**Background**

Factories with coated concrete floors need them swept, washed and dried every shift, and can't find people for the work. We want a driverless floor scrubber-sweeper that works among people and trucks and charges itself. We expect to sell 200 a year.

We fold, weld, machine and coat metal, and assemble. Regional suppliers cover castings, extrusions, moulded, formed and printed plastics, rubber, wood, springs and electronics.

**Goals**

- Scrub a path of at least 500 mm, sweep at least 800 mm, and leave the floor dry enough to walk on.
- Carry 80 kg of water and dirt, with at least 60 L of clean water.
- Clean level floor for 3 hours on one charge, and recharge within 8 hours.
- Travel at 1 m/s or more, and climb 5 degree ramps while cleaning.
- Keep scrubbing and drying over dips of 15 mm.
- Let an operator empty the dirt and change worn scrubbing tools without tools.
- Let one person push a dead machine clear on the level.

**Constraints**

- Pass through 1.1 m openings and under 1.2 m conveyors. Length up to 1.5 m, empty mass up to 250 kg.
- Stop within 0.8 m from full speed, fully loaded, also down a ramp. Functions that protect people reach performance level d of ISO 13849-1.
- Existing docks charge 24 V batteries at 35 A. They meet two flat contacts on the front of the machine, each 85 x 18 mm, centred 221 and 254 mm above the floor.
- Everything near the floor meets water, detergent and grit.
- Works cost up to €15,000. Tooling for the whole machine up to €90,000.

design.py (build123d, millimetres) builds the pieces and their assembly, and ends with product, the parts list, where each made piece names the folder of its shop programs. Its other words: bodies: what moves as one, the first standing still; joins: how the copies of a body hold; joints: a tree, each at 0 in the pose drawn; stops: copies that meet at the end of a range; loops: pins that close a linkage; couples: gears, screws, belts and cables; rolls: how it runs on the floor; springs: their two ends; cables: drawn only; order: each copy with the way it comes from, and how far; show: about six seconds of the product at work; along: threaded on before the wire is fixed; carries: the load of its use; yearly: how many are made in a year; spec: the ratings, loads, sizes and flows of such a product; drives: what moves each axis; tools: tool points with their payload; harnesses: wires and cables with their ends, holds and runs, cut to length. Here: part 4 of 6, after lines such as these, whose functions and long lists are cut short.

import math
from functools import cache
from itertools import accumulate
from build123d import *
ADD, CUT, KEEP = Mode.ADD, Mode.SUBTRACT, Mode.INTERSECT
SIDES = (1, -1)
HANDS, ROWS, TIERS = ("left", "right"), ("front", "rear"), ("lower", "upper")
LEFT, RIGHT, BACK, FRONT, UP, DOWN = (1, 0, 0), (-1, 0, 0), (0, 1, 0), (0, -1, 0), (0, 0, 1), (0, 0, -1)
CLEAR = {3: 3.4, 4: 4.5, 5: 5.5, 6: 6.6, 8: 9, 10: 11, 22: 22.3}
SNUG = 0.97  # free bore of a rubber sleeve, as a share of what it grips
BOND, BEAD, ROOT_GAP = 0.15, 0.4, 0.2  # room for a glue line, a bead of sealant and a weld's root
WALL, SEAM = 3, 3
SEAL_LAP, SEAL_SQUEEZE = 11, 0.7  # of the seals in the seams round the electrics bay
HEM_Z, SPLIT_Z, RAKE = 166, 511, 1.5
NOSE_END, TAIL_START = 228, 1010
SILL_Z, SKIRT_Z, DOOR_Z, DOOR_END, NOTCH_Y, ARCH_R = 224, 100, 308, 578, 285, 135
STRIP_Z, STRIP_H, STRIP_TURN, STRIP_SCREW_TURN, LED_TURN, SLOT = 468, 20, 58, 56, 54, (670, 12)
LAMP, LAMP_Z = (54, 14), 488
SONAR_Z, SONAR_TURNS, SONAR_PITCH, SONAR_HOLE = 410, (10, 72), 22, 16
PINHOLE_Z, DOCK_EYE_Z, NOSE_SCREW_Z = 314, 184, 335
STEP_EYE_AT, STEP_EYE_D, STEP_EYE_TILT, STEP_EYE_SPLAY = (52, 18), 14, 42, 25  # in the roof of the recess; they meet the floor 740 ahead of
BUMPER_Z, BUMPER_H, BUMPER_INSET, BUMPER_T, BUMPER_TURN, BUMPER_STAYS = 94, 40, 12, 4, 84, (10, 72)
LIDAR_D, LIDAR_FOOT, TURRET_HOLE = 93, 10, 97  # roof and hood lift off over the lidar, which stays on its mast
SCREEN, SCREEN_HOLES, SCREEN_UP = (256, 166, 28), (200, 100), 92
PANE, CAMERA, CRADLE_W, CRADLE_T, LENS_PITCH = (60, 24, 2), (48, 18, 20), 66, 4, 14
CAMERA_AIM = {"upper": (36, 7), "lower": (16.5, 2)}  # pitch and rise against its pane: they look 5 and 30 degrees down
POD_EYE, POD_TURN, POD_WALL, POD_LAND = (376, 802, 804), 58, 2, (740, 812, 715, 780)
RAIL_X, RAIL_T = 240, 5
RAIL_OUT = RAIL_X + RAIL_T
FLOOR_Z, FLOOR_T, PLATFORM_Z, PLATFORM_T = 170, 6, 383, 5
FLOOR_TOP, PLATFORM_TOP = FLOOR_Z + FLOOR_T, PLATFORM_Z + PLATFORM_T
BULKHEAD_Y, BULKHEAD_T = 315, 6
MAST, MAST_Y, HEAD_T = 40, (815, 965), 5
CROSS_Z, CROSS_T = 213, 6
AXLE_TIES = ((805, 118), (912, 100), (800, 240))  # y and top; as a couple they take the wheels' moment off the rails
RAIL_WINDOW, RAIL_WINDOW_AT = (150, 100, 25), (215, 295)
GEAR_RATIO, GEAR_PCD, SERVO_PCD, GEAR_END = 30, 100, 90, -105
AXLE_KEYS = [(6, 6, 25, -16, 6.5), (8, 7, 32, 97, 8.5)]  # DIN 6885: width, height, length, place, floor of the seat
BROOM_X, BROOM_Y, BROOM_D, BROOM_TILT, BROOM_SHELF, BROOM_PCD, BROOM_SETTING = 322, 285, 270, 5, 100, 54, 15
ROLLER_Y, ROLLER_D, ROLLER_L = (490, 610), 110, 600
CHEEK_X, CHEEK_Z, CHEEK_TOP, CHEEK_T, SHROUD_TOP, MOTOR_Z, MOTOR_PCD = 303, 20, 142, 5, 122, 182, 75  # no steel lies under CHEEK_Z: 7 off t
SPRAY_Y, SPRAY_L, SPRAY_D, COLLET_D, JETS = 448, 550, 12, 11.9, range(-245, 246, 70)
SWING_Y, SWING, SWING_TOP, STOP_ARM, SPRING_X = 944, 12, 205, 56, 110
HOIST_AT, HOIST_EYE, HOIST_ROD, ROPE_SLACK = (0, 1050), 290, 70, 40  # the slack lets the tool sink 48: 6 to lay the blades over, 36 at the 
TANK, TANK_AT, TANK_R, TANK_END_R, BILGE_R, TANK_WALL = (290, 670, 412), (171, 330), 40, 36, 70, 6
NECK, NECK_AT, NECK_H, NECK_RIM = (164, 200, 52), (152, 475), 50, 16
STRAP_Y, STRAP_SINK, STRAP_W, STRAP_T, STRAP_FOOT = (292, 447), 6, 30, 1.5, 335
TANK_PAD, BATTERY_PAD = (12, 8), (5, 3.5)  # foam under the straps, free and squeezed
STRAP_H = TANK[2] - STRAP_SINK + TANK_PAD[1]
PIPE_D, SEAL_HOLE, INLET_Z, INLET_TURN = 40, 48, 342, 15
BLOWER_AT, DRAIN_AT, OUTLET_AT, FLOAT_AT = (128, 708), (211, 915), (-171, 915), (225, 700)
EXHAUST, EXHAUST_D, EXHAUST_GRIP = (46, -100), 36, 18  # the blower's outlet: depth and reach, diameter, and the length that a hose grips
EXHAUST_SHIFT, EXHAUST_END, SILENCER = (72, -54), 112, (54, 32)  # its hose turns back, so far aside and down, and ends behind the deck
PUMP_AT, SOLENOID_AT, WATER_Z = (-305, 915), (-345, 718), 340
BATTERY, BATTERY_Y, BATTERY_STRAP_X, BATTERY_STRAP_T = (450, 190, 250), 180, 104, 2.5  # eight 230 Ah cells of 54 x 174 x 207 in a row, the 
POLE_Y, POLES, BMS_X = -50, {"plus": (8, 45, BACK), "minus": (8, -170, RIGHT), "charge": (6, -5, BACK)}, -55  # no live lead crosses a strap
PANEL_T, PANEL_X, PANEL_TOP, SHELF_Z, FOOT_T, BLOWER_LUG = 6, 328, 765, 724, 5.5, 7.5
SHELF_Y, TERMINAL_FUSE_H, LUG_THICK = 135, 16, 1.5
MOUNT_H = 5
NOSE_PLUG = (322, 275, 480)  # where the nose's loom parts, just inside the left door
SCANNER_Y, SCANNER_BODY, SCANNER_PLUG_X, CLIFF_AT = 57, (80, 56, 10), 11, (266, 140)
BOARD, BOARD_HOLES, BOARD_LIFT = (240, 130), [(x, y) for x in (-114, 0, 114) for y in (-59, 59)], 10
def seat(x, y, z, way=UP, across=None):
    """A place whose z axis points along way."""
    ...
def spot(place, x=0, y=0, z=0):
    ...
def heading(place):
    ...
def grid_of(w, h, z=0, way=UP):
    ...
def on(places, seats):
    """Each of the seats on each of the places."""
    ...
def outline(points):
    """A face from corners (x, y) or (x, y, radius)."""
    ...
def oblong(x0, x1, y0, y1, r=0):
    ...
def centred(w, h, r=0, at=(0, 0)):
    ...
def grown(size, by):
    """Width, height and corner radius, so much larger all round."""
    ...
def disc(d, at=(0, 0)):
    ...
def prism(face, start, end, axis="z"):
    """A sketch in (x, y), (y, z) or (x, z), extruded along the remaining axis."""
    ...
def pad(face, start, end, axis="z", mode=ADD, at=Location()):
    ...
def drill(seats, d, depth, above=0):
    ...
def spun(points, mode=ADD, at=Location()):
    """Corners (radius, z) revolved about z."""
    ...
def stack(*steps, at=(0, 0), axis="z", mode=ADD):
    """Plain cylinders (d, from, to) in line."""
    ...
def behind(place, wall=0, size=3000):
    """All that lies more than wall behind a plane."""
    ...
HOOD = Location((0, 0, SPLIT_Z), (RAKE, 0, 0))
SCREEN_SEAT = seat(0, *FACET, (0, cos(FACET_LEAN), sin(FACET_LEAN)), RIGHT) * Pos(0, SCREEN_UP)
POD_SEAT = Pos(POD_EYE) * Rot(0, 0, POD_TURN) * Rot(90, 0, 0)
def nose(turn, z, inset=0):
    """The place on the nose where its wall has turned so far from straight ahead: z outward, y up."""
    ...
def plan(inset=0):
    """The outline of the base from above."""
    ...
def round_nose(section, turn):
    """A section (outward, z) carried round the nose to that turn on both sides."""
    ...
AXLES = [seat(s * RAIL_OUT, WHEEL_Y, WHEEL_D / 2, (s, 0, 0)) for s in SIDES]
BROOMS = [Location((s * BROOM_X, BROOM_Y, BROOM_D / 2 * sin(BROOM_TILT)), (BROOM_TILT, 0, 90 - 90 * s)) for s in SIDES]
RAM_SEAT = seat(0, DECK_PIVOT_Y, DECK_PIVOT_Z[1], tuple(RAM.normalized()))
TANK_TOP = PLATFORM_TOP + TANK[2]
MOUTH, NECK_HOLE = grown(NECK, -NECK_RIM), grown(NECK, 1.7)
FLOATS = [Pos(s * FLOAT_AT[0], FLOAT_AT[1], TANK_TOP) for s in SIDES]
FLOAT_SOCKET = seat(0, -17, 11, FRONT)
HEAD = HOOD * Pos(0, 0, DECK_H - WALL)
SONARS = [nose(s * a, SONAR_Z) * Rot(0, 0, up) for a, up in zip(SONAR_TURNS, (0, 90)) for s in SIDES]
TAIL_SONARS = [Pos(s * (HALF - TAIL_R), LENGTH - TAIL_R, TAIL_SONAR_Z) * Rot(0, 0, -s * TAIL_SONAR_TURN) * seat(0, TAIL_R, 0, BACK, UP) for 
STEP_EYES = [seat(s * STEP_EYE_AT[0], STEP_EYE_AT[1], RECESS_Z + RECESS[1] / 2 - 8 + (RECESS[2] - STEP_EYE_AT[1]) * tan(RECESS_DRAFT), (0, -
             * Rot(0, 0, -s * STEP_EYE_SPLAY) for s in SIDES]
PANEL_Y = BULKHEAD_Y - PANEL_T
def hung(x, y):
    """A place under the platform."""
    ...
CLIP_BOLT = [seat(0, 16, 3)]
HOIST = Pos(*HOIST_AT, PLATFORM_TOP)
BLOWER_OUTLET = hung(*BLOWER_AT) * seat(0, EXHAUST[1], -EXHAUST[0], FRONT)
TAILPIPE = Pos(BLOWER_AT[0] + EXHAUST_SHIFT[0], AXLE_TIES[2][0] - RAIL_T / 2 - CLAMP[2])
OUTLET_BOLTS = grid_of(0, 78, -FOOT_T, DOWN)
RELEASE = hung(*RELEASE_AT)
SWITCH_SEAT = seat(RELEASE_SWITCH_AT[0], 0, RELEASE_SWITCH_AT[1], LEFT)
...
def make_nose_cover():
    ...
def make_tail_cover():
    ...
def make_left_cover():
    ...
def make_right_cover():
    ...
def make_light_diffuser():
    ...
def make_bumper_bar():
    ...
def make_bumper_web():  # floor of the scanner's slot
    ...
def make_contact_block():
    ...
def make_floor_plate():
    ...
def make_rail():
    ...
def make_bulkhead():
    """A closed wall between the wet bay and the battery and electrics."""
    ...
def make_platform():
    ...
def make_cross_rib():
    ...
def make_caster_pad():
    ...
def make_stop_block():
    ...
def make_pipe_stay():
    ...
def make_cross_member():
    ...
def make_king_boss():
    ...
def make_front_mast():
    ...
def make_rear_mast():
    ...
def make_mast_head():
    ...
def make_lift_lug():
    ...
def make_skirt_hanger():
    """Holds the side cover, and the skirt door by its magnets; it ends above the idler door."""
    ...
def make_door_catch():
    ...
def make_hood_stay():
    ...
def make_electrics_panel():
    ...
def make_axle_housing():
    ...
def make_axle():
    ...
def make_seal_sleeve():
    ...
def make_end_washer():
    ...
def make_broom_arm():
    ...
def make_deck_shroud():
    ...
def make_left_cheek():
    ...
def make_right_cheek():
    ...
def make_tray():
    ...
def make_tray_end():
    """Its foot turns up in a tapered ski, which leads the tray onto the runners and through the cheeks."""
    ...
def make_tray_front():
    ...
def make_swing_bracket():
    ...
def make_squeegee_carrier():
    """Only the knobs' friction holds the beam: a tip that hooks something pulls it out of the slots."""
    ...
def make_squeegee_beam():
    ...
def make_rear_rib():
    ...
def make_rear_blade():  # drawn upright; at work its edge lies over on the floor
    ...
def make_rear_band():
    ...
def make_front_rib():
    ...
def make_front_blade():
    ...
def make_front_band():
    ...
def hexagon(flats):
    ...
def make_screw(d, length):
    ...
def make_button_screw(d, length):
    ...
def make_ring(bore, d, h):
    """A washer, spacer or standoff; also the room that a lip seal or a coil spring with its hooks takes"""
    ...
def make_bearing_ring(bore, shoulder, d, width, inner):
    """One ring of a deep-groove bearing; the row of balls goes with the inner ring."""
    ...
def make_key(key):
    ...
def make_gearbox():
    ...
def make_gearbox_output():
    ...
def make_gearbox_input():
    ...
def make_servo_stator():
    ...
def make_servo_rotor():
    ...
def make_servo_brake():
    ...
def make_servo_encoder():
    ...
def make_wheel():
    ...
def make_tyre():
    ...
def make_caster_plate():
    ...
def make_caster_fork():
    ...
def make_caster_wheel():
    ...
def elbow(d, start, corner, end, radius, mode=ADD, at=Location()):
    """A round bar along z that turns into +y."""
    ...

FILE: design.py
def make_outlet_valve():
    z = WATER_Z - PLATFORM_Z
    with BuildPart() as valve:
        stack((PIPE_D, -20, 15), (46, -60, -20), (38, -100, -60))
        pad(centred(44, 92, 12), -FOOT_T, 0)
        drill(OUTLET_BOLTS, CLEAR[5], FOOT_T)
        stack((16, -32, 32), at=(0, z), axis="x")
        pad(centred(44, 10, 4, (0, z)), 32, 38, "x")
        stack((30, -95, 15), mode=CUT)
        stack((8, -32, 0), at=(0, z), axis="x", mode=CUT)
    return valve.part


def make_pump():
    z = WATER_Z - PLATFORM_Z
    with BuildPart() as pump:
        pad(centred(84, 66, 6, (0, -70)), -FOOT_T, 0)
        pad(centred(30, 66, at=(0, -70)), -20, -FOOT_T)
        stack((58, -120, -22), at=(0, z), axis="y")
        pad(oblong(-52, 30, z - 34, z + 34, 14), -22, 22, "y")
        drill(PUMP_BOLTS, CLEAR[4], FOOT_T)
    return pump.part


def make_solenoid_valve():
    z = WATER_Z - PLATFORM_Z
    with BuildPart() as valve:
        pad(centred(30, 90, 5), -FOOT_T, 0)
        pad(centred(30, 36, 4), z, -FOOT_T)
        stack((22, -26, 26), at=(0, z), axis="y")
        drill(SOLENOID_BOLTS, CLEAR[4], FOOT_T)
    return valve.part


def make_blower():
    with BuildPart() as case:
        spun([(0, 0), (72.5, 0, 4), (72.5, -68, 8), (45, -68), (45, -150, 10), (0, -150)])
        for bolt in BLOWER_BOLTS:
            pad(oblong(60, 94, -9, 9, 8), -BLOWER_LUG, 0, at=Rot(0, 0, math.degrees(math.atan2(bolt.position.Y, bolt.position.X))))
        stack((EXHAUST_D, 0, EXHAUST[1]), at=(0, -EXHAUST[0]), axis="y")
        stack((PIPE_D, -28, 0), (34, -34, 0), (136, -62, -32), (10.1, -142, -60), (47, -125.2, -79.8), mode=CUT)
        stack((30, -50, EXHAUST[1]), at=(0, -EXHAUST[0]), axis="y", mode=CUT)
        drill(BLOWER_BOLTS, CLEAR[4], BLOWER_LUG)
    return case.part


def make_blower_rotor():
    with BuildPart() as rotor:
        stack((10, -140, -50), (46, -125, -80), (124, -56, -54))
        for a in range(0, 360, 40):
            pad(oblong(18, 58, 12, 13.5), -54, -36, at=Rot(0, 0, a))
    return rotor.part


def make_exhaust_hose():
    """Leads the damp air away from the electrics, to the floor between deck and squeegee. Drawn smooth"""
    shift, start = Vector(EXHAUST_SHIFT[0], 0, EXHAUST_SHIFT[1]), BLOWER_OUTLET.position
    with BuildPart() as hose:
        for d, mode in ((PIPE_D, ADD), (EXHAUST_D, CUT)):
            pad(disc(d), -EXHAUST_GRIP, 0, mode=mode, at=BLOWER_OUTLET)
            add(Solid.revolve(disc(d).moved(BLOWER_OUTLET), 180, Axis(start + shift / 2, shift.cross(Vector(BACK)))), mode=mode)
            elbow(d, EXHAUST_END, start.Z + shift.Z, TAILPIPE.position.Y - start.Y, PIPE_D, mode, TAILPIPE * Rot(0, 0, 180))
    return hose.part


def make_hose_band():
    with BuildPart() as band:
        stack((PIPE_D + 1.4, -4.5, 4.5))
        pad(centred(9, 20, 3, (-PIPE_D / 2 - 4.5, 0)), -6, 6)  # the worm's housing
        stack((PIPE_D - 0.3, -6, 6), mode=CUT)
    return band.part


def make_silencer():
    d, length = SILENCER
    with BuildPart() as silencer:
        stack((d, -EXHAUST_GRIP, length))
        stack((PIPE_D * SNUG, -EXHAUST_GRIP, 0), (EXHAUST_D, 0, length), mode=CUT)
    return silencer.part


def make_basket():
    """Its rear wall has no slots, and keeps the spray from the air intake."""
    depth = 160
    with BuildPart() as basket:
        pad(centred(*grown(MOUTH, -0.5)), -depth, 0)
        pad(centred(*grown(MOUTH, 2)), 0, 1.5)
        pad(centred(*grown(MOUTH, -2)), 2 - depth, 1.5, mode=CUT)
        stack((PIPE_D + 2, 0, MOUTH[1]), at=(TANK_AT[0] - NECK_AT[0], INLET_Z - TANK[2] - NECK_H), axis="y", mode=CUT)
        for y in range(-45, 16, 10):
            pad(oblong(y - 1.5, y + 1.5, 2 - depth, -NECK_H - 10), -MOUTH[0], MOUTH[0], "x", CUT)
    return basket.part


def make_float_switch(level):
    z = level - TANK_TOP
    with BuildPart() as switch:
        stack((30, 2, 20), (16, -10, 2), (8, z - 23, -10), (15, z - 17, z + 17))
        pad(centred(*SOCKET_SIZE["Superseal"]), -10, 0, at=FLOAT_SOCKET)
    return switch.part


def make_float_grommet():
    with BuildPart() as seal:
        stack((22.8, -9, 0), (28, 0, 2))
        stack((16 * SNUG, -9, 2), mode=CUT)
    return seal.part


def make_spray_cap():
    with BuildPart() as cap:
        stack((17, SPRAY_L / 2 - 14, SPRAY_L / 2 + 4))
        stack((COLLET_D, SPRAY_L / 2 - 14, SPRAY_L / 2), mode=CUT)
    return cap.part


def make_spray_elbow():
    end = -SPRAY_L / 2
    with BuildPart() as part:
        stack((17, end - 22, end + 14))
        stack((15, 0, 22), at=(0, end - 12), axis="x")
        stack((COLLET_D, end, end + 14), (9, end - 18, end), mode=CUT)
        stack((8, 0, 22), at=(0, end - 12), axis="x", mode=CUT)
    return part.part


def make_pipe_clip():
    with BuildPart() as clip:
        pad(outline([(-9, 0), (23, 0), (23, 3), (9, 3), (9, SPRAY_D + 6, 8), (-9, SPRAY_D + 6, 8)]), -6, 6, "x")
        stack((SPRAY_D, -6, 6), at=(0, SPRAY_D / 2 + 3), axis="x", mode=CUT)
        drill(CLIP_BOLT, CLEAR[4], 3)
    return clip.part


# ---------------------------------------------------------------- bought electrics and fittings

def stud(d, place):
    """A terminal stud on its boss."""
    pad(disc(18), -SOCKET_H, 0, at=place)
    pad(disc(d), 0, 14, at=place)


def make_battery():
    w, depth, h = BATTERY
    with BuildPart() as battery:
        pad(centred(w, depth), 0, h)
        fillet(battery.edges(), 4)
        for d, x, _ in POLES.values():
            stud(d, Pos(x, POLE_Y, h + SOCKET_H))
        stack((16, h, h + SOCKET_H), at=(BMS_X, POLE_Y))
    return battery.part


def make_unit(name):
    """A boxed electrical unit on two feet, with its studs and sockets on top."""
    _, w, h, depth = UNITS[name]
    with BuildPart() as unit:
        pad(centred(w + 28, h, 3), 0, FOOT_T)
        pad(centred(w, h, 3), FOOT_T, depth)
        drill(UNIT_BOLTS[name], CLEAR[4], FOOT_T)
        if w >= 150 and h >= 100:  # cooling ribs
            add([prism(centred(10, 4, at=(s * w / 2, y)), 8, depth) for y in range(-40, 41, 10) for s in SIDES], mode=CUT)
        for port, (kind, *_) in SOCKETS[name].items():
            if kind.startswith("ring"):
                stud(int(kind[6:]), socket_seat(name, port))
            else:
                pad(centred(*SOCKET_SIZE[kind.split()[0]]), -SOCKET_H, 0, at=socket_seat(name, port))
        if name == "Isolator":
            stack((44, depth, depth + 8), at=(0, -35))
            pad(centred(50, 12, 4, (0, -35)), depth + 8, depth + 28)
    return unit.part


def make_terminal_fuse():
    with BuildPart() as fuse:
        pad(hexagon(21), 0, TERMINAL_FUSE_H - SOCKET_H)
        stud(8, Pos(0, 0, TERMINAL_FUSE_H))
        stack((8, 0, 14.5), mode=CUT)
    return fuse.part


def make_usb_coupler():
    with BuildPart() as coupler:
        pad(centred(STRAP_W, 22, 3), 0, 16)
    return coupler.part


def make_depth_camera():
    w, h, depth = CAMERA
    with BuildPart() as camera:
        pad(centred(w, h, 5), -depth, 0)
        drill([Pos(k * LENS_PITCH, 0) for k in (-1, 0, 1)], 8, 0.5)
        drill(CAMERA_BOLTS, 3, 10)
    return camera.part


def make_side_camera():
    with BuildPart() as camera:
        pad(centred(34, 54, 10, (-1, 0)), -POD_WALL - 14, -POD_WALL - BOND)
        drill(grid_of(0, 24, -POD_WALL), 10, 1)
    return camera.part


def make_floor_scanner():
    """It hangs by its flange and looks out through the slot over the bumper."""
    w, depth, _ = SCANNER_BODY
    with BuildPart() as scanner:
        pad(centred(*SCANNER_BODY), -10, 0)
        spun([(0, -10), (25, -10), (22, -36), (0, -36)])
        pad(oblong(-14, 14, 15, depth / 2), -36, -10)
        pad(centred(*SCANNER_BODY), -92, -36)
        for s in SIDES:
            stack((14, 0, 10), at=(s * SCANNER_PLUG_X, 0))
        drill(SCANNER_BOLTS, 4, 14)
    return scanner.part


def make_lidar():
    with BuildPart() as body:
        r, z = LIDAR_D / 2, -LIDAR_FOOT
        spun([(0, z - 8), (7, z - 8), (7, z), (r, z), (r, 13), (40, 13), (40, 47), (r, 47), (r, 55, 5), (0, 57)])
        drill(sunk(POST_BOLTS, LIDAR_FOOT), 5, 10)
    return body.part


def make_lidar_window():
    with BuildPart() as window:
        spun([(43, 13), (46, 13), (46, 47), (43, 47)])
    return window.part


BARREL = 30  # length of the M22 body of panel switches and sensors


def make_stop_button():
    with BuildPart() as button:
        spun([(0, -BARREL), (11, -BARREL), (11, 0), (15, 0), (15, 14), (11, 16), (11, 24), (20, 26), (20, 40, 9), (0, 42)])
    return button.part


def make_key_switch():
    with BuildPart() as switch:
        stack((22, -BARREL, 0), (28, 0, 5))
        pad(oblong(-10, 10, 3, 20, 5), -1.2, 1.2, "x")
    return switch.part


def make_reset_button():
    with BuildPart() as button:
        stack((22, -BARREL, 0), (28, 0, 4), (19, 4, 7))
    return button.part


def make_aerial():
    with BuildPart() as aerial:
        spun([(0, -BARREL), (11, -BARREL), (11, 0), (14, 0), (14, 6), (9, 10), (8, 52, 6), (0, 52)])
    return aerial.part


def make_drop_sensor():
    with BuildPart() as sensor:
        stack((22, -BARREL, 0), (28, 0, 4))
    return sensor.part


def make_step_sensor():
    with BuildPart() as sensor:
        stack((STEP_EYE_D + 4, -WALL - 7, -WALL), (STEP_EYE_D - 0.2, -WALL, 9))
        add(behind(Pos(0, 0, 5) * Rot(-STEP_EYE_TILT, 0, 0)), mode=KEEP)
    return sensor.part


def make_touchscreen():
    w, h, depth = SCREEN
    with BuildPart() as screen:
        pad(centred(w, h, 12), 0, depth)
        fillet(screen.faces().sort_by(Axis.Z)[-1].edges(), 4)
        pad(centred(w - 36, h - 34, 2), depth - 1, depth, mode=CUT)
        stack((14, -8, 0))
        drill(SCREEN_BOLTS, 4, 11)  # VESA 200 x 100
    return screen.part


def make_sonar_pair():
    with BuildPart() as sonar:
        pad(centred(44, 20, 4), -20, -7)
        for s in SIDES:
            stack((13, -7, 0.5), at=(s * SONAR_PITCH / 2, 0))
    return sonar.part


def make_sonar_sleeve():
    with BuildPart() as sleeve:
        stack((SONAR_HOLE, -7, 0), (19, 0, 1))
        stack((13 * SNUG, -7, 1), mode=CUT)
    return sleeve.part


def make_spot_lamp():
    with BuildPart() as lamp:
        pad(centred(*LAMP, 3), -26, 2)
        pad(centred(LAMP[0] + 24, LAMP[1] + 4, 3), -7, -WALL - 0.9)
    return lamp.part


def make_dock_receiver():
    with BuildPart() as eye:
        spun([(0, -6), (3.95, -6), (3.95, 0), (6, 0), (6, 3, 2.5), (0, 3)])
    return eye.part


def make_led_strip():
    with BuildPart() as strip:
        round_nose(oblong(-WALL - BOND - 4, -WALL - BOND, STRIP_Z - 10, STRIP_Z + 10), LED_TURN)
    return strip.part


def make_safety_edge():
    back, z0, z1 = -BUMPER_INSET, BUMPER_Z, BUMPER_Z + BUMPER_H
    middle = (z0 + z1) / 2
    with BuildPart() as edge:
        round_nose(outline([(back, z0), (9, z0, 8), (9, middle - 2, 7), (-1, middle), (9, middle + 2, 7), (9, z1, 8), (back, z1)]), BUMPER_TURN)
        drill(EDGE_BOLTS, CLEAR[5], BUMPER_INSET)
        drill(EDGE_BOLTS, 11, 0, 15)
    return edge.part


def make_hood_seal():
    """Squeezed between the hood's rim and the nose and doors; its lip laps behind them."""
    with BuildPart() as seal:
        pad(plan(0.5).cut(plan(2 * WALL)).face(), -SEAM - SEAL_SQUEEZE, 0)
        pad(plan(WALL + 1).cut(plan(2 * WALL)).face(), -SEAM - SEAL_LAP, -SEAM)
        pad(centred(1000, 1000), -10, DOOR_END, "y", KEEP)
    return seal.part


def make_door_seal():  # on the nose's rear edge; the side door shuts on it
    with BuildPart() as seal:
        pad(oblong(0, WALL + 0.3, NOSE_END, NOSE_END + SEAM + SEAL_LAP), DOOR_Z, SPLIT_Z - SEAL_LAP + 1)
    return seal.part


def hinge_half(way, knuckles):
    pad(oblong(-20, 20, way * 5.5, way * 26, 3), 0, 3)
    for start, end in knuckles:
        stack((10, start, end), at=(0, 5.5), axis="x")
        pad(oblong(start, end, 0, way * 10), 0.6, 3)
    drill(on(Rot(0, 0, 90 - 90 * way), LEAF_BOLTS), CLEAR[4], 3)


def make_hinge_leaf():
    with BuildPart() as leaf:
        hinge_half(1, [(-20, -10), (10, 20)])
        stack((5, -10, 10), at=(0, 5.5), axis="x")
    return leaf.part


def make_hinge_flap():
    with BuildPart() as flap:
        hinge_half(-1, [(-9.9, 9.9)])
        stack((5.05, -10, 10), at=(0, 5.5), axis="x", mode=CUT)
    return flap.part


def make_edge_trim(window, t):
    """A rubber channel round a cable opening in a plate of that thickness."""
    with BuildPart() as trim:
        pad(centred(*window), 0, t)
        pad(centred(*grown(window, 2.5)), -2, 0)
        pad(centred(*grown(window, 2.5)), t, t + 2)
        pad(centred(*grown(window, -2)), -2, t + 2, mode=CUT)
    return trim.part


def make_strap_pad(free):
    with BuildPart() as foam:
        pad(centred(140, STRAP_W), -free, 0)
    return foam.part


def make_tie_mount():
    with BuildPart() as mount:
        pad(centred(19, 19, 2), 0, 1.5)
        pad(centred(10, 6), 1.5, MOUNT_H)
        pad(centred(6, 6), 1.5, MOUNT_H - 1.5, mode=CUT)
    return mount.part


def make_controller_board():
    with BuildPart() as board:
        pad(centred(*BOARD), 0, 1.6)
        drill([Pos(*at, 1.6) for at in BOARD_HOLES], 3.2, 1.6)
    return board.part


# ---------------------------------------------------------------- wiring
# BAT+      battery, 25.6 V, 230 Ah: 100 A fuse, isolator, contactor. Cleaning on the level takes 76 A with every tool at its rating (57 + 7 traction + 12), or 3 h; 85 A on ramps
# DRIVE+    behind the contactor: brush drive 57 A on a 70 A fuse (two roller motors of 19 A, blower 19 A), servo drive 30 A on a 50 A fuse
# +24V_MOT  10 A tap behind the contactor, 5.5 A, or 8.2 A while both lifts move: the board's MOSFETs (pump; brooms, held to 4.2 A by their shunts) and bridges (deck and squeegee actuators).
#           Through this tap and 10 ohms the board charges the drives' capacitors for 0.5 s before it lets the contactor close
# +24V      10 A tap before the contactor, 6.1 A. Each tap, and their return, has two wires on two pins
# +24V_PC   3 A on a 5 A blade fuse: the computer, 45 W, and the lidar, screen and cameras that it feeds through their data cables, 20 W
# +24V_SAFE 2.2 A on a 5 A blade fuse: the safety relay, and through it scanner, release switch, contactor coil, both brakes and the servo drive's logic
# +24V_AUX  0.9 A: valve, lights, and the converters for +5V and +3V3 (sonars, drop and step sensors, dock receiver, level switches, controller)
# CHARGE+   dock contacts, 35 A: ideal diode, the battery's charge terminal. The contacts are dead off the dock, and a flat or switched-off battery still charges
# The key switches the battery's output on and off at its BMS, which reports charge, current and temperature by CAN. The computer commands board and drives by CAN.
# The bus has 120 ohms at each end: on the board, at the computer's socket, and in the servo drive.
#
# Fields: the safety relay chooses the scanner's field set by the servo drive's two safe speed signals, each on two channels; the computer has no say in it.
#   to 1.2 m/s  0.9 m ahead    the stop takes 0.5 m: 0.16 in the 130 ms to respond, 0.34 on the brakes (2 x 1.3 Nm x 30 / 0.125 m = 624 N on 290 kg)
#   to 0.3 m/s  0.25 m ahead   0.06 m
#   to 0.05 m/s the bumper     7 mm, within the travel of the switch edge: the robot docks, and backs or turns away from a wall
# Warning field: the computer slows the robot by its motors, which feed the battery.
# Protective field: the relay takes the torque off both drives (STO, two channels) and cuts both poles of each brake. The contactor stays shut and the drives awake;
#   the board stops brooms and pump. Once the robot has stood for 2 s and the field of that speed is free, it goes on.
# Stop button, switch edge, or the brake release not home: the same, and 0.8 s later the contactor opens without load. The relay resets only by the reset button,
#   with the lever home and the contactor's mirror contact shut.

# The board's sockets: for each unit that hangs on one, its nets and its current
PLUGS = {
    "J1": {"taps": (["+24V", "+24V", "+24V_MOT", "+24V_MOT"], 4.1), "minus": (["GND"], 7.2), "minus2": (["GND"], 7.2)},
    "J2": {"computer": (["+24V_PC", "GND", "CAN_H", "CAN_L"], 3)},
    "J3": {"relay": (["+24V_SAFE", "GND", "ENABLE", "SAFE"], 2.2)},
    "J4": {"bms": (["KEY_A", "KEY_B", "CAN_H", "CAN_L"], 0.05)},
    "J5": {"key": (["KEY_A", "KEY_B"], 0.01)},
    "J6": {f"sonar{k}": (["+5V", f"SONAR{k}", "GND"], 0.03) for k in (1, 2, 3, 4)},
    "J7": {"strip": (["+24V_AUX", "STRIP"], 0.35), "lamp": (["+24V_AUX", "LAMP"], 0.15), "dock": (["+5V", "DOCK", "GND"], 0.01),
           **{f"step{k}": (["+5V", f"STEP{k}", "GND"], 0.03) for k in (1, 2)}},
    "J8": {f"drop{k}": (["+5V", f"DROP{k}", "GND"], 0.03) for k in (1, 2)},
    "J9": {"bus": (["CAN_H", "CAN_L"], 0.05), "pump": (["+24V_PUMP", "PUMP"], 1.3), "valve": (["+24V_AUX", "VALVE"], 0.2), "full": (["FULL", "GND"], 0.01),
           "hoist": (["HOIST_A", "HOIST_B"], 1.2), "ram": (["DECK_A", "DECK_B", "DECK_REF", "DECK_POS", "GND"], 1.5)},
    "J10": {f"broom{k}": ([f"+24V_BROOM{k}", f"BROOM{k}"], 2.1) for k in (1, 2)},
    "J11": {"empty": (["EMPTY", "GND"], 0.01), **{f"sonar{k}": (["+5V", f"SONAR{k}", "GND"], 0.03) for k in (5, 6)}},
}
POWER_WIRES = {"J1": "AWG16", "J2": "AWG18", "J3": "AWG18", "J10": "AWG18"}  # these sockets are JST VH, 10 A a pin
NET_COLOURS = {"+": "red", "GND": "black", "CAN_H": "yellow", "CAN_L": "green", "_A": "brown", "_B": "blue", "": "white"}
HARNESSES, MOUNTS = [], []


def end(copy, by, at, out, **more):
    return {"on": copy, "by": by, "at": list(at), "out": list(out), **more}


def end_at(copy, by, place):
    return end(copy, by, spot(place), heading(place), row=heading(place * Rot(0, 90, 0)))


def socket(unit, name):
    place, (kind, _, _, *turn) = UNITS[unit][0] * socket_seat(unit, name), SOCKETS[unit][name]
    if turn:
        return end(f"{unit}-1", kind, spot(place), heading(place * Rot(0, 0, turn[0]) * Rot(0, 90, 0)), row=heading(place))
    return {**end_at(f"{unit}-1", kind, place), "keyed": "coloured and labelled", **PLUG_RATINGS.get(kind, {})}


def plugged_late(one):
    """An end that is plugged once the hood is on, through a hand hole or the open nose."""
    return {**one, "after": "@hood"}


def coupler_end(k, way):
    return end_at(couplers[k], "USB-C", COUPLERS[k] * seat(way * STRAP_W / 2, 0, 9, (way, 0, 0), BACK))


def pole(name):
    d, x, way = POLES[name]
    return end("Battery-1", f"ring M{d}", (x, BATTERY_Y + POLE_Y, FLOOR_TOP + BATTERY[2] + SOCKET_H), way, row=UP)


def tie(host, at, normal, along, d):
    """A tie mount stuck on the host, and the hold of a bundle of that diameter on it."""
    place = seat(*at, normal, along)
    MOUNTS.append((put("Tie mount", place)[0], host, place))
    return {"tie": MOUNTS[-1][0], "at": spot(place, 0, 0, MOUNT_H + d / 2), "along": list(along)}


def over(x, y, d, along=BACK):
    return tie("Platform-1", (x, y, PLATFORM_TOP), UP, along, d)


def under(x, y, d, along=BACK):
    return tie("Platform-1", (x, y, PLATFORM_Z), DOWN, along, d)


def on_plate(x, z, along, d):
    return tie("Electrics panel-1", (x, PANEL_Y, z), FRONT, along, d)


def on_strap(k, x, d, along=BACK):
    return tie(tank_straps[k], spot(TANK_STRAPS[k], x, 0, STRAP_H + STRAP_T), UP, along, d)


def under_strap(x, d):
    return tie(tank_straps[0], spot(TANK_STRAPS[0], x, 0, STRAP_H), DOWN, BACK, d)


def on_rib(x, d):
    y, top = AXLE_TIES[2]
    return tie(axle_ties[2], (x, y + RAIL_T / 2, top - 15), BACK, RIGHT, d)


def in_nose(turn, d):
    place = nose(turn, STRIP_Z - 24, WALL + 0.25)
    return tie("Nose cover-1", spot(place), heading(place * Rot(180, 0, 0)), heading(place * Rot(0, 90, 0)), d)


def wire(net, start, finish, size, amps):
    return [net, start, finish, f"{size} {next(colour for mark, colour in NET_COLOURS.items() if mark in net)}", amps]


def leads(*refs, plugs=PLUGS):
    """Net, pin, far end and current of each wire of these sockets."""
    return [(net, f"{ref}.{pin}", far, amps) for ref in refs
            for pin, (net, far, amps) in enumerate([(net, f"{unit}.{k}", amps) for unit, (nets, amps) in plugs[ref].items() for k, net in enumerate(nets, 1)], 1)]


def harness(name, after, ends, runs, holds=None, wires=(), size="AWG22", later=(), **more):
    """An end that is named like one of the board's sockets brings its wires to the units in this harness. Ends and holds in later are closed once the body is complete."""
    refs = [ref for ref in PLUGS if any(ref in (run["via"] if isinstance(run, dict) else run) for run in runs)]
    wires = [*wires, *[wire(net, pin, far, POWER_WIRES.get(ref, size), amps) for ref in refs for net, pin, far, amps in leads(ref) if far.split(".")[0] in ends]]
    ends = {**{ref: {"board": "Controller board-1", "ref": ref, "keyed": "labelled"} for ref in reversed(refs)}, **ends}
    ends, holds = ({key: {**one, "after": WIRED} if key in later else one for key, one in some.items()} for some in (ends, holds or {}))
    HARNESSES.append({"name": name, "after": after, "ends": ends, "holds": holds, "runs": runs, "wires": wires, **more})


def covered(cover, *via):
    return {"via": list(via), "cover": cover}


def link(name, after, a, b, way, nets, size, amps, holds=None, cover=None):
    """Wires straight through from end a to end b."""
    harness(name, after, {"a": a, "b": b}, [covered(cover, "a", *way, "b") if cover else ["a", *way, "b"]], holds,
            [wire(net, f"a.{k}", f"b.{k}", size, amps) for k, net in enumerate(nets, 1)])


def cable(name, after, a, b, way, kind, d, holds=None, **more):
    harness(name, after, {"a": a, "b": b}, [["a", *way, "b"]], holds, cables=[{"kind": kind, "d": d, "from": "a", "to": "b", **more}])


BARE = "@deck"  # what runs between the tanks is laid and tied on the bare platform; its front ends hang in the battery bay until the panel is in
WIRED = "@bumper"  # the other looms go in once chassis, tanks, panel and bumper are complete
STRAP_FRONT, STRAP_TOP = BATTERY_Y - BATTERY[1] / 2 - 1 - BATTERY_STRAP_T, FLOOR_TOP + BATTERY[2] + BATTERY_PAD[1] + BATTERY_STRAP_T

# Supply
link("Battery plus", WIRED, pole("plus"), socket("Main fuse", "in"), [160, [35, 205, 455]], ["BAT+"], "35 mm2 flex", 85, cover="red sleeve")
link("Fuse link", WIRED, socket("Main fuse", "out"), socket("Isolator", "in"), [78], ["BAT+"], "35 mm2 flex", 85)
link("Isolator link", WIRED, socket("Isolator", "out"), socket("Contactor", "in"), [78], ["BAT+"], "35 mm2 flex", 85)
link("Battery minus", WIRED, pole("minus"), socket("Minus bar", "battery"), [245, [-305, 190, 462]], ["GND"], "35 mm2 flex", 85)
link("Charge link", WIRED, socket("Charge diode", "out"), pole("charge"), [135, [8, 210, 448]], ["CHARGE+"], "10 mm2 flex", 35)
harness("Dock lead", WIRED,
        {**{name: end(copy, "ring M5", spot(place), RIGHT, row=BACK) for name, copy, place in zip(("plus", "minus"), contact_studs, LUG_SEATS)},
         "diode": socket("Charge diode", "in"), "bar": socket("Minus bar", "dock")},
        [["plus", 135, "front"], ["minus", 160, "front"], covered("sleeve", "front", 210, [-BATTERY_STRAP_X, 72, 436], "top"), ["top", 115, "diode"], ["top", 190, "bar"]],
        {"front": tie(battery_straps[1], (-BATTERY_STRAP_X, STRAP_FRONT, 330), FRONT, UP, 12), "top": tie(battery_straps[1], (-BATTERY_STRAP_X, 160, STRAP_TOP), UP, BACK, 12)},
        [wire("DOCK+", "plus.1", "diode.1", "10 mm2 flex", 35), wire("GND", "minus.1", "bar.1", "10 mm2 flex", 35)])
for name, x, z, dip, size, amps, d, cuts in (("brush", -21, 505, [-48, 730, 255], "25 mm2 flex", 57, 16, (145, 125, 200, 310)),
                                             ("servo", 21, 535, [16, 820, 266], "16 mm2 flex", 30, 14, (120, 195, 220, 345))):
    harness(f"{name.title()} supply", BARE,
            {"plus": end(f"{name.title()} fuse-1", "ring M8", spot(BRANCHES[name], 0, 0, TERMINAL_FUSE_H), RIGHT, row=FRONT),
             "minus": socket("Minus bar", name), "drive": socket(f"{name.title()} drive", "supply")},
            [["plus", cuts[0], "pass"], ["minus", cuts[1], "pass"], ["pass", cuts[2], "t1", 137, "t2", cuts[3], [x * 0.8, 670, 385], dip, "drive"]],
            {"pass": {"at": [x * 0.7, PANEL_Y, z], "along": BACK}, "t1": over(x, 460, d), "t2": over(x, 595, d)},
            [wire("DRIVE+", "plus.1", "drive.1", size, amps), wire("GND", "minus.1", "drive.2", size, amps)], later=("plus", "minus"))

# Panel
harness("Board supply", WIRED, {"taps": socket("Contactor", "taps"), "minus": socket("Minus bar", "board"), "minus2": socket("Minus bar", "board2")},
        [["J1", 80, "taps"], ["J1", 345, [40, 225, 575], "t", 140, "minus"], ["t", 120, "minus2"]], {"t": on_plate(-120, 555, RIGHT, 4.5)})
harness("Computer lead", WIRED, {"computer": socket("Computer", "supply")}, [covered("twisted", "J2", 180, [-70, 215, 660], "computer")])
harness("Relay lead", WIRED, {"relay": socket("Safety relay", "board")}, [["J3", 180, [190, 175, 699], "relay"]])
harness("Battery data lead", WIRED, {"bms": end_at("Battery-1", "M12 4", Pos(BMS_X, BATTERY_Y + POLE_Y, FLOOR_TOP + BATTERY[2] + SOCKET_H))},
        [covered("twisted", "J4", 230, [-45, 190, 560], "bms")])
link("Contactor coil lead", WIRED, socket("Safety relay", "coil"), socket("Contactor", "coil"), [225, [215, 170, 565]], ["COIL+", "COIL", "MIRROR_A", "MIRROR_B"], "AWG22", 0.5, cover="twisted")

# Motors
ENCODER = {"+5V": "red", "GND": "black", "DATA_A": "green", "DATA_B": "yellow", "CLOCK_A": "grey", "CLOCK_B": "pink"}
for hand, s, t, axle in zip(HANDS, SIDES, traction, AXLES):
    link(f"{hand.title()} motor lead", BARE, end_at(t["Servo stator"], "lead", axle * seat(38, 0, GEAR_END - 50, LEFT)), socket("Servo drive", f"{hand} motor"), [160],
         ["PHASE_A", "PHASE_B", "PHASE_C"], "2.5 mm2 flex", 15, cover="sleeve")
    cable(f"{hand.title()} encoder lead", BARE, socket("Servo drive", f"{hand} encoder"), end_at(t["Servo encoder"], "lead", axle * seat(30, 0, GEAR_END - 117, LEFT)), [168],
          "6x0.34 screened cable", 6, cores=[[net, str(k), str(k), colour, 0.1] for k, (net, colour) in enumerate(ENCODER.items(), 1)])
for row, s, y, r, rest in zip(ROWS, SIDES, ROLLER_Y, rollers, ([150, "t2", 145, "t3", 145], [190])):
    holds = {"t1": under(s * 125, y - 40, 8), **({"t2": under(15, 540, 8, RIGHT), "t3": under(-90, 620, 8)} if s > 0 else {})}
    link(f"{row.title()} roller lead", BARE, end(r["motor"][0], "lead", (s * 125, y - 46, MOTOR_Z), FRONT), socket("Brush drive", f"{row} roller"),
         [295, [s * 125, y - 125, 280], "t1", *rest], ["MOTOR_A", "MOTOR_B"], "AWG12", 19, holds, "sleeve")
link("Blower lead", BARE, end_at(blower[0], "lead", hung(*BLOWER_AT) * seat(0, 45, -85, BACK)), socket("Brush drive", "blower"), [150, "t", 210, [-70, 805, 300]],
     ["MOTOR_A", "MOTOR_B"], "AWG12", 19, {"t": tie(cross_ribs[0], (50, MAST_Y[0] - 2.5, PLATFORM_Z - 18), FRONT, RIGHT, 8.5)}, "sleeve")
link("Bus link", BARE, socket("Brush drive", "bus out"), socket("Servo drive", "bus"), [165, [-150, 815, 305], "t", 215, [-70, 930, 300]], ["CAN_H", "CAN_L"], "AWG22", 0.05,
     {"t": under(-130, 880, 3)}, "twisted")

# Looms
harness("Rear loom", BARE,
        {"bus": socket("Brush drive", "bus in"), "pump": end("Pump-1", "lead", (PUMP_AT[0], PUMP_AT[1] - 120, WATER_Z), FRONT),
         "valve": end_at("Solenoid valve-1", "lead", hung(*SOLENOID_AT) * seat(15, 0, -22, LEFT, BACK)),
         **{name: end_at(copy, "Superseal 2", place * FLOAT_SOCKET) for name, copy, place in zip(("full", "empty"), floats, FLOATS)},
         **{f"sonar{k}": end_at(name, "JST XH 3", place * seat(0, 0, -20, DOWN)) for k, (name, place) in enumerate(zip(tail_sonars, TAIL_SONARS), 5)},
         "hoist": end_at(hoist[0], "lead", HOIST * seat(-38, 0, HOIST_ROD, DOWN)), "ram": end_at(ram[0], "lead", RAM_SEAT * seat(-20, 0, 40, RIGHT))},
        [["J9", 42, "fork"], ["J11", 55, "fork"], covered("braid", "fork", 275, [0, 313, 552], "t1", 137, "t2"),
         *[covered("sleeve", "t2", 580, [s * 30, 625, 480], [s * 30, 660, 740], [s * 60, 650, 812], f"top{k}", 100, name) for k, (s, name) in enumerate(zip(SIDES, ("full", "empty")), 1)],
         covered("sleeve", "t2", 305, [-32, 780, 396], "t3", 225, [-35, 1000, 398], "hoist"), covered("sleeve", "t3", 270, [-36, 985, 394], "tail2", 150, "sonar6"),
         covered("sleeve", "t2", 305, [32, 780, 396], "t8", 270, [36, 985, 394], [110, 1000, 394], "tail1", 150, "sonar5"), covered("braid", "t2", 110, [0, 640, 380], "t4"),
         covered("sleeve", "t4", 230, [-60, 600, 368], "t5", 135, [-55, 400, 330], "ram"), covered("braid", "t4", 126, "t6"), covered("twisted", "t6", 150, [-195, 685, 305], "bus"),
         covered("braid", "t6", 195, [-228, 690, 330], [-243, 700, 315], [-258, 700, 335], "t7"), ["t7", 125, "pump"], ["t7", 60, "valve"]],
        {"fork": {"at": [5, 272, 556], "along": BACK}, "t1": over(0, 460, 10), "t2": over(0, 595, 10), "t3": over(-28, 890, 5), "t4": under(-48, 660, 7, RIGHT), "t5": under(-45, 450, 5, FRONT), "t6": under(-170, 665, 5, RIGHT),
         "t7": under(-280, 700, 4, RIGHT), "t8": over(28, 890, 4),
         **{name: hold for k, s in enumerate(SIDES, 1) for name, hold in ((f"top{k}", on_strap(0, s * 150, 3.5, (s, 0, 0))), (f"tail{k}", over(s * 190, 1015, 4, (s, 0, 0))))}},
        later=("J9", "J11", "full", "empty", "top1", "top2"))
SAFETY_PLUGS = {
    "drives": {"servo": (["+24V_LOGIC", "GND", "STO_A", "STO_B", "SLOW_A", "SLOW_B", "CREEP_A", "CREEP_B"], 0.35), "brush": (["TOOLS_A", "TOOLS_B", "GND"], 0.02)},
    "brakes": {**{f"brake{k}": ([f"BRAKE{k}+", f"BRAKE{k}"], 0.5) for k in (1, 2)}, "lever": (["+24V_LEVER", "HOME_A", "GND", "HOME_B"], 0.02)},
}
harness("Safety loom", BARE,
        {**{name: socket("Safety relay", name) for name in SAFETY_PLUGS}, **{name: socket(f"{name.title()} drive", "safety") for name in SAFETY_PLUGS["drives"]},
         **{f"brake{k}": end_at(t["Servo brake"], "Superseal 2", axle * place) for k, (t, axle, place) in enumerate(zip(traction, AXLES, BRAKE_SOCKETS), 1)},
         "lever": end_at("Release switch-1", "M12 4", RELEASE * SWITCH_SEAT * SWITCH_SOCKET)},
        [covered("sleeve", "drives", 220, [250, 180, 600], [245, 250, 568], "p1"), covered("sleeve", "brakes", 165, [228, 190, 580], [228, 250, 568], "p1"),
         covered("braid", "p1", 105, "p2", 340, [18, 313, 552], [18, 390, 490], "t1", 117, "t2", 195, [26, 685, 398], [18, 720, 385], "t3", 190, [55, 805, 290], "t4"),
         covered("sleeve", "t3", 170, [70, 815, 335], "t5", 170, [85, 935, 285], "servo"), covered("sleeve", "t4", 85, "brake1"), covered("sleeve", "t4", 110, "brake2"),
         covered("sleeve", "t4", 122, "t6", 150, "brush"), covered("sleeve", "t6", 140, "t7", 110, "lever")],
        {"p1": on_plate(198, 570, RIGHT, 9), "p2": on_plate(95, 570, RIGHT, 9), "t1": over(41, 480, 9), "t2": over(41, 595, 9), "t3": under(42, 768, 9),
         "t4": on_rib(20, 7), "t5": under(110, 880, 6), "t6": on_rib(-100, 5.5), "t7": tie("Cross member-1", (-135, SWING_Y - 18, CROSS_Z + CROSS_T), UP, BACK, 4.5)},
        [wire(net, pin, far, "AWG22", amps) for net, pin, far, amps in leads(*SAFETY_PLUGS, plugs=SAFETY_PLUGS)], later=("drives", "brakes", "p1", "p2"))
harness("Front loom", brooms[1]["Broom motor"],
        {**{f"broom{k}": end_at(b["Broom motor"], "lead", place * Pos(0, 0, BROOM_SHELF + 154)) for k, (b, place) in enumerate(zip(brooms, BROOMS), 1)},
         **{f"drop{k}": end_at(name, "JST PH 3", place * seat(0, 0, -BARREL, DOWN)) for k, (name, place) in enumerate(zip(cliffs, CLIFFS), 1)},
         "edge": end_at("Safety edge-1", "lead", nose(BUMPER_TURN, BUMPER_Z + 32, 8) * Rot(0, 90, 0)), "relay": socket("Safety relay", "edge")},
        [covered("braid", "J8", 245, [60, 215, 520], "t1"), covered("braid", "J10", 215, [50, 225, 520], "t1"),
         covered("twisted", "relay", 365, [120, 200, 590], [60, 225, 530], "t1"), covered("braid", "t1", 174, [45, 298, 335], "t2"),
         *[run for k, s, cut in ((1, 1, 325), (2, -1, 425)) for run in (covered("braid", "t2", cut, [s * 215, 290, 285], [s * 250, 265, 280], f"rail{k}"),
                                                                        [f"rail{k}", 185, [s * 290, 190, 290], f"broom{k}"], [f"rail{k}", 88, f"drop{k}"])],
         covered("sleeve", "rail1", 215, [300, 200, 215], [355, 240, 185], "edge")],
        {"t1": on_plate(45, 450, DOWN, 8), "t2": tie("Bulkhead-1", (45, BULKHEAD_Y, 280), FRONT, DOWN, 8),
         **{f"rail{k}": tie(rail, (s * RAIL_OUT, 205, 232), (s, 0, 0), FRONT, 5.5) for k, (s, rail) in enumerate(zip(SIDES, rails), 1)}},
        [wire(net, f"relay.{k}", f"edge.{k}", "AWG24", 0.01) for k, net in enumerate(("EDGE_A", "EDGE_B"), 1)], size="AWG24")
# The nose is wired on the bench. Its one plug, a sealed D-sub with thumb screws, is joined through the left door once the nose is on, and parted there before it comes off.
NOSE_LEADS = list(enumerate(leads("J6", "J7"), 1))
NOSE_TIES = {f"t{k}": in_nose(turn, d) for k, (turn, d) in enumerate(((62, 9), (42, 8), (18, 7.5), (5, 6), (-5, 6), (-18, 5), (-48, 3)))}
harness("Nose feed", WIRED, {"pair": {"by": "D-sub 25", "at": NOSE_PLUG, "out": UP, "row": BACK, "mates": "Nose loom.pair"}},
        [["J6", 180, [100, 250, 712], "t0"], ["J7", 100, "t0"], covered("braid", "t0", 185, [290, 298, 730], "t1", 112, "t2", 65, "pair")],
        {"t0": on_plate(175, 732, LEFT, 9), "t1": on_plate(316, 680, DOWN, 9), "t2": on_plate(316, 570, DOWN, 9)},
        [wire(net, pin, f"pair.{k}", "AWG24", amps) for k, (net, pin, _, amps) in NOSE_LEADS])
harness("Nose loom", NOSE_TIES["t6"]["tie"],
        {"pair": {"by": "D-sub 25", "at": NOSE_PLUG, "out": DOWN, "row": BACK, "mates": "Nose feed.pair", "after": "@nose"},
         **{f"sonar{k}": end_at(name, "JST XH 3", place * seat(0, 0, -20, DOWN)) for k, (name, place) in enumerate(zip(sonars, SONARS), 1)},
         "strip": end_at("LED strip-1", "lead", nose(12, STRIP_Z, WALL + BOND + 4) * Rot(180, 0, 0)), "lamp": end_at("Spot lamp-1", "lead", nose(0, LAMP_Z, 26) * Rot(180, 0, 0)),
         **{f"step{k}": end_at(name, "lead", place * seat(0, -STEP_EYE_D / 2 - 2, -WALL - 4, FRONT)) for k, (name, place) in enumerate(zip(step_eyes, STEP_EYES), 1)},
         "dock": end_at("Dock receiver-1", "lead", nose(0, DOCK_EYE_Z, 5.5) * seat(-4, 0, 0, RIGHT, BACK))},
        [covered("braid", "pair", 175, [328, 245, 415], "t0", 86, "t1", 101, "t2", 136, "t3", 154, "t4", 136, "t5"),
         ["t1", 165, "sonar3"], ["t2", 60, "strip"], ["t2", 80, "sonar1"], ["t3", 115, "lamp"], ["t4", 115, "sonar2"], ["t5", 126, "t6", 120, "sonar4"],
         ["t2", 190, [110, 55, 445], "step1"], ["t3", 160, [0, 55, 445], "step2"], covered("sleeve", "t5", 420, [-215, 50, 330], [-70, 9, 186], "dock")],
        NOSE_TIES, [wire(net, f"pair.{k}", far, "AWG24", amps) for k, (net, _, far, amps) in NOSE_LEADS])
SWITCHES = {name: plugged_late(end_at(copy, plug, HOOD * place * seat(0, 0, -BARREL, DOWN)))
            for name, plug, copy, place in zip(("stop", "key", "reset"), ("JST XH 4", "JST XH 2", "JST PH 2"), controls, DECK_HOLES)}
STOP_WIRES = {"STOP1_A": "stop.1", "STOP1_B": "stop.2", "STOP2_A": "stop.3", "STOP2_B": "stop.4", "RESET_A": "reset.1", "RESET_B": "reset.2"}
harness("Hood loom", WIRED, {**SWITCHES, "relay": socket("Safety relay", "stop")},
        [["J5", 58, "t0"], covered("sleeve", "relay", 260, [220, 175, 730], "t0"), covered("braid", "t0", 420, [90, 315, 790], [26, 400, 785], "t1", 165, "t2", 140, "t3"),
         covered("sleeve", "t3", 260, [120, 1000, 815], "stop"), ["t3", 270, [0, 925, 810], [-70, 985, 810], "key"], ["t3", 335, [0, 915, 805], [-130, 880, 810], "reset"]],
        {"t0": on_plate(130, 742, UP, 6), "t1": under_strap(20, 6), "t2": on_strap(1, 34, 6),
         "t3": tie("Mast head-1", spot(HEAD, 40, 890, -HEAD_T), heading(HEAD * Rot(180, 0, 0)), heading(HEAD * Rot(-90, 0, 0)), 6)},
        [wire(net, f"relay.{k}", far, "AWG24", 0.05) for k, (net, far) in enumerate(STOP_WIRES.items(), 1)], size="AWG24")

# Data cables
cable("Lidar cable", WIRED, socket("Computer", "lidar"), end_at(lidar[0], "M12 8", LIDAR * seat(0, 0, -LIDAR_FOOT - 8, DOWN)),
      [480, [-115, 295, 825], [-22, 400, 778], "t", 255, [-10, 710, 800], [0, 745, 860]], "Cat6", 6, {"t": under_strap(-20, 6)}, amps=0.7)
cable("Screen cable", WIRED, socket("Computer", "screen"), coupler_end(1, -1), [480, [-140, 310, 815], [-32, 390, 800], "t", 180, [-50, 685, 812]], "USB cable", 4.5, {"t": under_strap(-40, 4.5)}, amps=1.2)
cable("Screen lead", "@hood", end_at("Touchscreen-1", "lead", HOOD * SCREEN_SEAT * seat(0, 0, -8, DOWN)), coupler_end(1, 1), [355, [-50, 1015, 770], [-110, 930, 806]], "USB cable", 4.5, amps=1.2)
cable("Side camera cable", WIRED, socket("Computer", "side"), coupler_end(0, -1), [435, [-90, 305, 795], [-18, 400, 790], [-16, 480, 790], "t", 205, [45, 735, 825]], "USB cable", 4,
      {"t": under_strap(0, 4)}, amps=0.4)
cable("Side camera lead", "@hood", end_at("Side camera-1", "lead", POD_SEAT * seat(0, 0, -POD_WALL - 14, DOWN)), coupler_end(0, 1), [220, spot(HOOD * POD_HOLE), [260, 815, 815]], "USB cable", 4, amps=0.4)
cable("Aerial cable", WIRED, socket("Computer", "aerial"), plugged_late(end_at(controls[3], "SMA", HOOD * DECK_HOLES[3] * seat(0, 0, -BARREL, DOWN))),
      [455, [-60, 310, 785], [32, 400, 795], "t1", 165, "t2", 285, [150, 900, 806]], "coax", 2.8, {"t1": under_strap(40, 2.8), "t2": on_strap(1, 58, 2.8)})
SCANNER_PLUGS = [SCANNER * Pos(s * SCANNER_PLUG_X, 0, 10) for s in SIDES]
cable("Scanner cable", WIRED, socket("Computer", "scanner"), end_at("Floor scanner-1", "M12 8", SCANNER_PLUGS[1]), [390, [-70, 85, 560], "t", 150], "Cat6", 6,
      {"t": tie("Battery-1", (-SCANNER_PLUG_X, BATTERY_Y - BATTERY[1] / 2, 360), FRONT, DOWN, 6)})
link("Scanner safety lead", WIRED, socket("Safety relay", "field"), {**end_at("Floor scanner-1", "M12 8", SCANNER_PLUGS[0]), "keyed": "A-coded; the data plug is X-coded"}, [415, [150, 90, 530], "t", 185],
     ["+24V_SCAN", "GND", "OSSD1", "OSSD2", "FIELD1_A", "FIELD1_B", "FIELD2_A", "FIELD2_B"], "AWG22", 0.2,
     {"t": tie(battery_straps[0], (BATTERY_STRAP_X, STRAP_FRONT, 360), FRONT, DOWN, 6)}, "sleeve")
for name, copy, place, z, way, cut in zip(CAMERA_AIM, cameras, CAMERAS, (SHELF_Z + 4, SHELF_Z), (UP, DOWN), (80, 130)):
    cable(f"{name.title()} camera cable", WIRED, socket("Computer", name), plugged_late(end_at(copy, "USB-C", place * seat(0, 0, -CAMERA[2], DOWN))), [120, "t", cut], "USB cable", 4,
          {"t": tie("Cable shelf-1", (-39, SHELF_Y + 45, z), way, FRONT, 4)}, amps=0.4)

# Clean water: tank outlet, pump, valve, spray bar
PUMP, SOLENOID = Pos(*PUMP_AT, WATER_Z), Pos(*SOLENOID_AT, WATER_Z)
for name, a, b, way in (
        ("Feed hose", ("Outlet valve-1", Pos(*OUTLET_AT, WATER_Z) * seat(-32, 0, 0, RIGHT)), ("Pump-1", PUMP * seat(30, 0, 0, LEFT)), [72]),
        ("Pump hose", ("Pump-1", PUMP * seat(-40, -22, 0, FRONT)), ("Solenoid valve-1", SOLENOID * seat(0, 26, 0, BACK)), [150]),
        ("Spray hose", ("Solenoid valve-1", SOLENOID * seat(0, -26, 0, FRONT)), (spray[2], SPRAY * seat(22, 0, -SPRAY_L / 2 - 12, LEFT)), [405, [-320, 490, 320]])):
    cable(name, WIRED, end_at(a[0], "fitting", a[1]), end_at(b[0], "fitting", b[1]), way, "PU hose 8x6", 8)


# ---------------------------------------------------------------- assembly

def copies(piece, part):
    return [place * part for place in PLACES[piece]]


if __name__ == "__main__":
    assembly = Compound(children=[
        *copies("Floor plate", make_floor_plate()),  # Floor plate
        *copies("Bulkhead", make_bulkhead()),  # Bulkhead
        *copies("Platform", make_platform()),  # Platform
        *copies("Cross member", make_cross_member()),  # Cross member
        *copies("Front mast", make_front_mast()),  # Front mast
        *copies("Rear mast", make_rear_mast()),  # Rear mast
        *copies("Deck shroud", make_deck_shroud()),  # Deck shroud
        *copies("Left cheek", make_left_cheek()),  # Left cheek
        *copies("Right cheek", make_right_cheek()),  # Right cheek
        *copies("Tray", make_tray()),  # Tray
        *copies("Tray end", make_tray_end()),  # Tray end
        *copies("Tray front", make_tray_front()),  # Tray front
        *copies("Swing bracket", make_swing_bracket()),  # Swing bracket
        *copies("Squeegee carrier", make_squeegee_carrier()),  # Squeegee carrier
        *copies("Squeegee beam", make_squeegee_beam()),  # Squeegee beam
        *copies("Rear rib", make_rear_rib()),  # Rear rib
        *copies("Front rib", make_front_rib()),  # Front rib
        *copies("Rear blade", make_rear_blade()),  # Rear blade
        *copies("Front blade", make_front_blade()),  # Front blade
        *copies("Rear band", make_rear_band()),  # Rear band
        *copies("Front band", make_front_band()),  # Front band
        *copies("Bumper bar", make_bumper_bar()),  # Bumper bar
        *copies("Bumper web", make_bumper_web()),  # Bumper web
        *copies("Safety edge", make_safety_edge()),  # Safety edge
        *copies("Nose cover", make_nose_cover()),  # Nose cover
        *copies("Tail cover", make_tail_cover()),  # Tail cover
        *copies("Left cover", make_left_cover()),  # Left cover
        *copies("Right cover", make_right_cover()),  # Right cover
        *copies("Light diffuser", make_light_diffuser()),  # Light diffuser
        *copies("LED strip", make_led_strip()),  # LED strip
        *copies("Contact block", make_contact_block()),  # Contact block
        *copies("Electrics panel", make_electrics_panel()),  # Electrics panel
        *copies("Camera pod", make_camera_pod()),  # Camera pod
        *copies("Hood", make_hood()),  # Hood
        *copies("Lid", make_lid()),  # Lid
        *copies("Cowl", make_cowl()),  # Cowl
        *copies("Rail", make_rail()),  # Rail
        *copies("Cross rib", make_cross_rib()),  # Cross rib
        *copies("Lift lug", make_lift_lug()),  # Lift lug
        *copies("Skirt hanger", make_skirt_hanger()),  # Skirt hanger
        *copies("Door catch", make_door_catch()),  # Door catch
        *copies("Hood stay", make_hood_stay()),  # Hood stay
        *copies("Caster pad", make_caster_pad()),  # Caster pad
        *copies("Stop block", make_stop_block()),  # Stop block
        *copies("Pipe stay", make_pipe_stay()),  # Pipe stay
        *copies("Platform trim", make_edge_trim(PLATFORM_WINDOW, PLATFORM_T)),  # Platform trim
        *copies("Rail trim", make_edge_trim(RAIL_WINDOW, RAIL_T)),  # Rail trim
        *copies("Mast head", make_mast_head()),  # Mast head
        *copies("King boss", make_king_boss()),  # King boss
        *copies("Servo stator", make_servo_stator()),  # Servo stator
        *copies("Servo rotor", make_servo_rotor()),  # Servo rotor
        *copies("Servo brake", make_servo_brake()),  # Servo brake
        *copies("Servo encoder", make_servo_encoder()),  # Servo encoder
        *copies("Gearbox", make_gearbox()),  # Gearbox
        *copies("Gearbox input", make_gearbox_input()),  # Gearbox input
        *copies("Gearbox output", make_gearbox_output()),  # Gearbox output
        *copies("Axle housing", make_axle_housing()),  # Axle housing
        *copies("Axle", make_axle()),  # Axle
        *copies("Seal sleeve", make_seal_sleeve()),  # Seal sleeve
        *copies("Wheel", make_wheel()),  # Wheel
        *copies("Tyre", make_tyre()),  # Tyre
        *copies("Axle bearing inner", make_bearing_ring(25, 33.6, 52, 15, True)),  # Axle bearing inner
        *copies("Axle bearing outer", make_bearing_ring(25, 33.6, 52, 15, False)),  # Axle bearing outer
        *copies("Lip seal", make_ring(32, 47, 7)),  # Lip seal
        *copies("Gearbox key", make_key(AXLE_KEYS[0])),  # Gearbox key
        *copies("Wheel key", make_key(AXLE_KEYS[1])),  # Wheel key
        *copies("End washer", make_end_washer()),  # End washer
        *copies("End screw", make_button_screw(10, 20)),  # End screw
        *copies("Screw M5x16", make_screw(5, 16)),  # Screw M5x16
        *copies("Screw M8x30", make_screw(8, 30)),  # Screw M8x30

        *copies("Caster plate", make_caster_plate()),  # Caster plate
        *copies("Caster fork", make_caster_fork()),  # Caster fork
        *copies("Caster wheel", make_caster_wheel()),  # Caster wheel
        *copies("Screw M8x16", make_screw(8, 16)),  # Screw M8x16
        *copies("Broom arm", make_broom_arm()),  # Broom arm
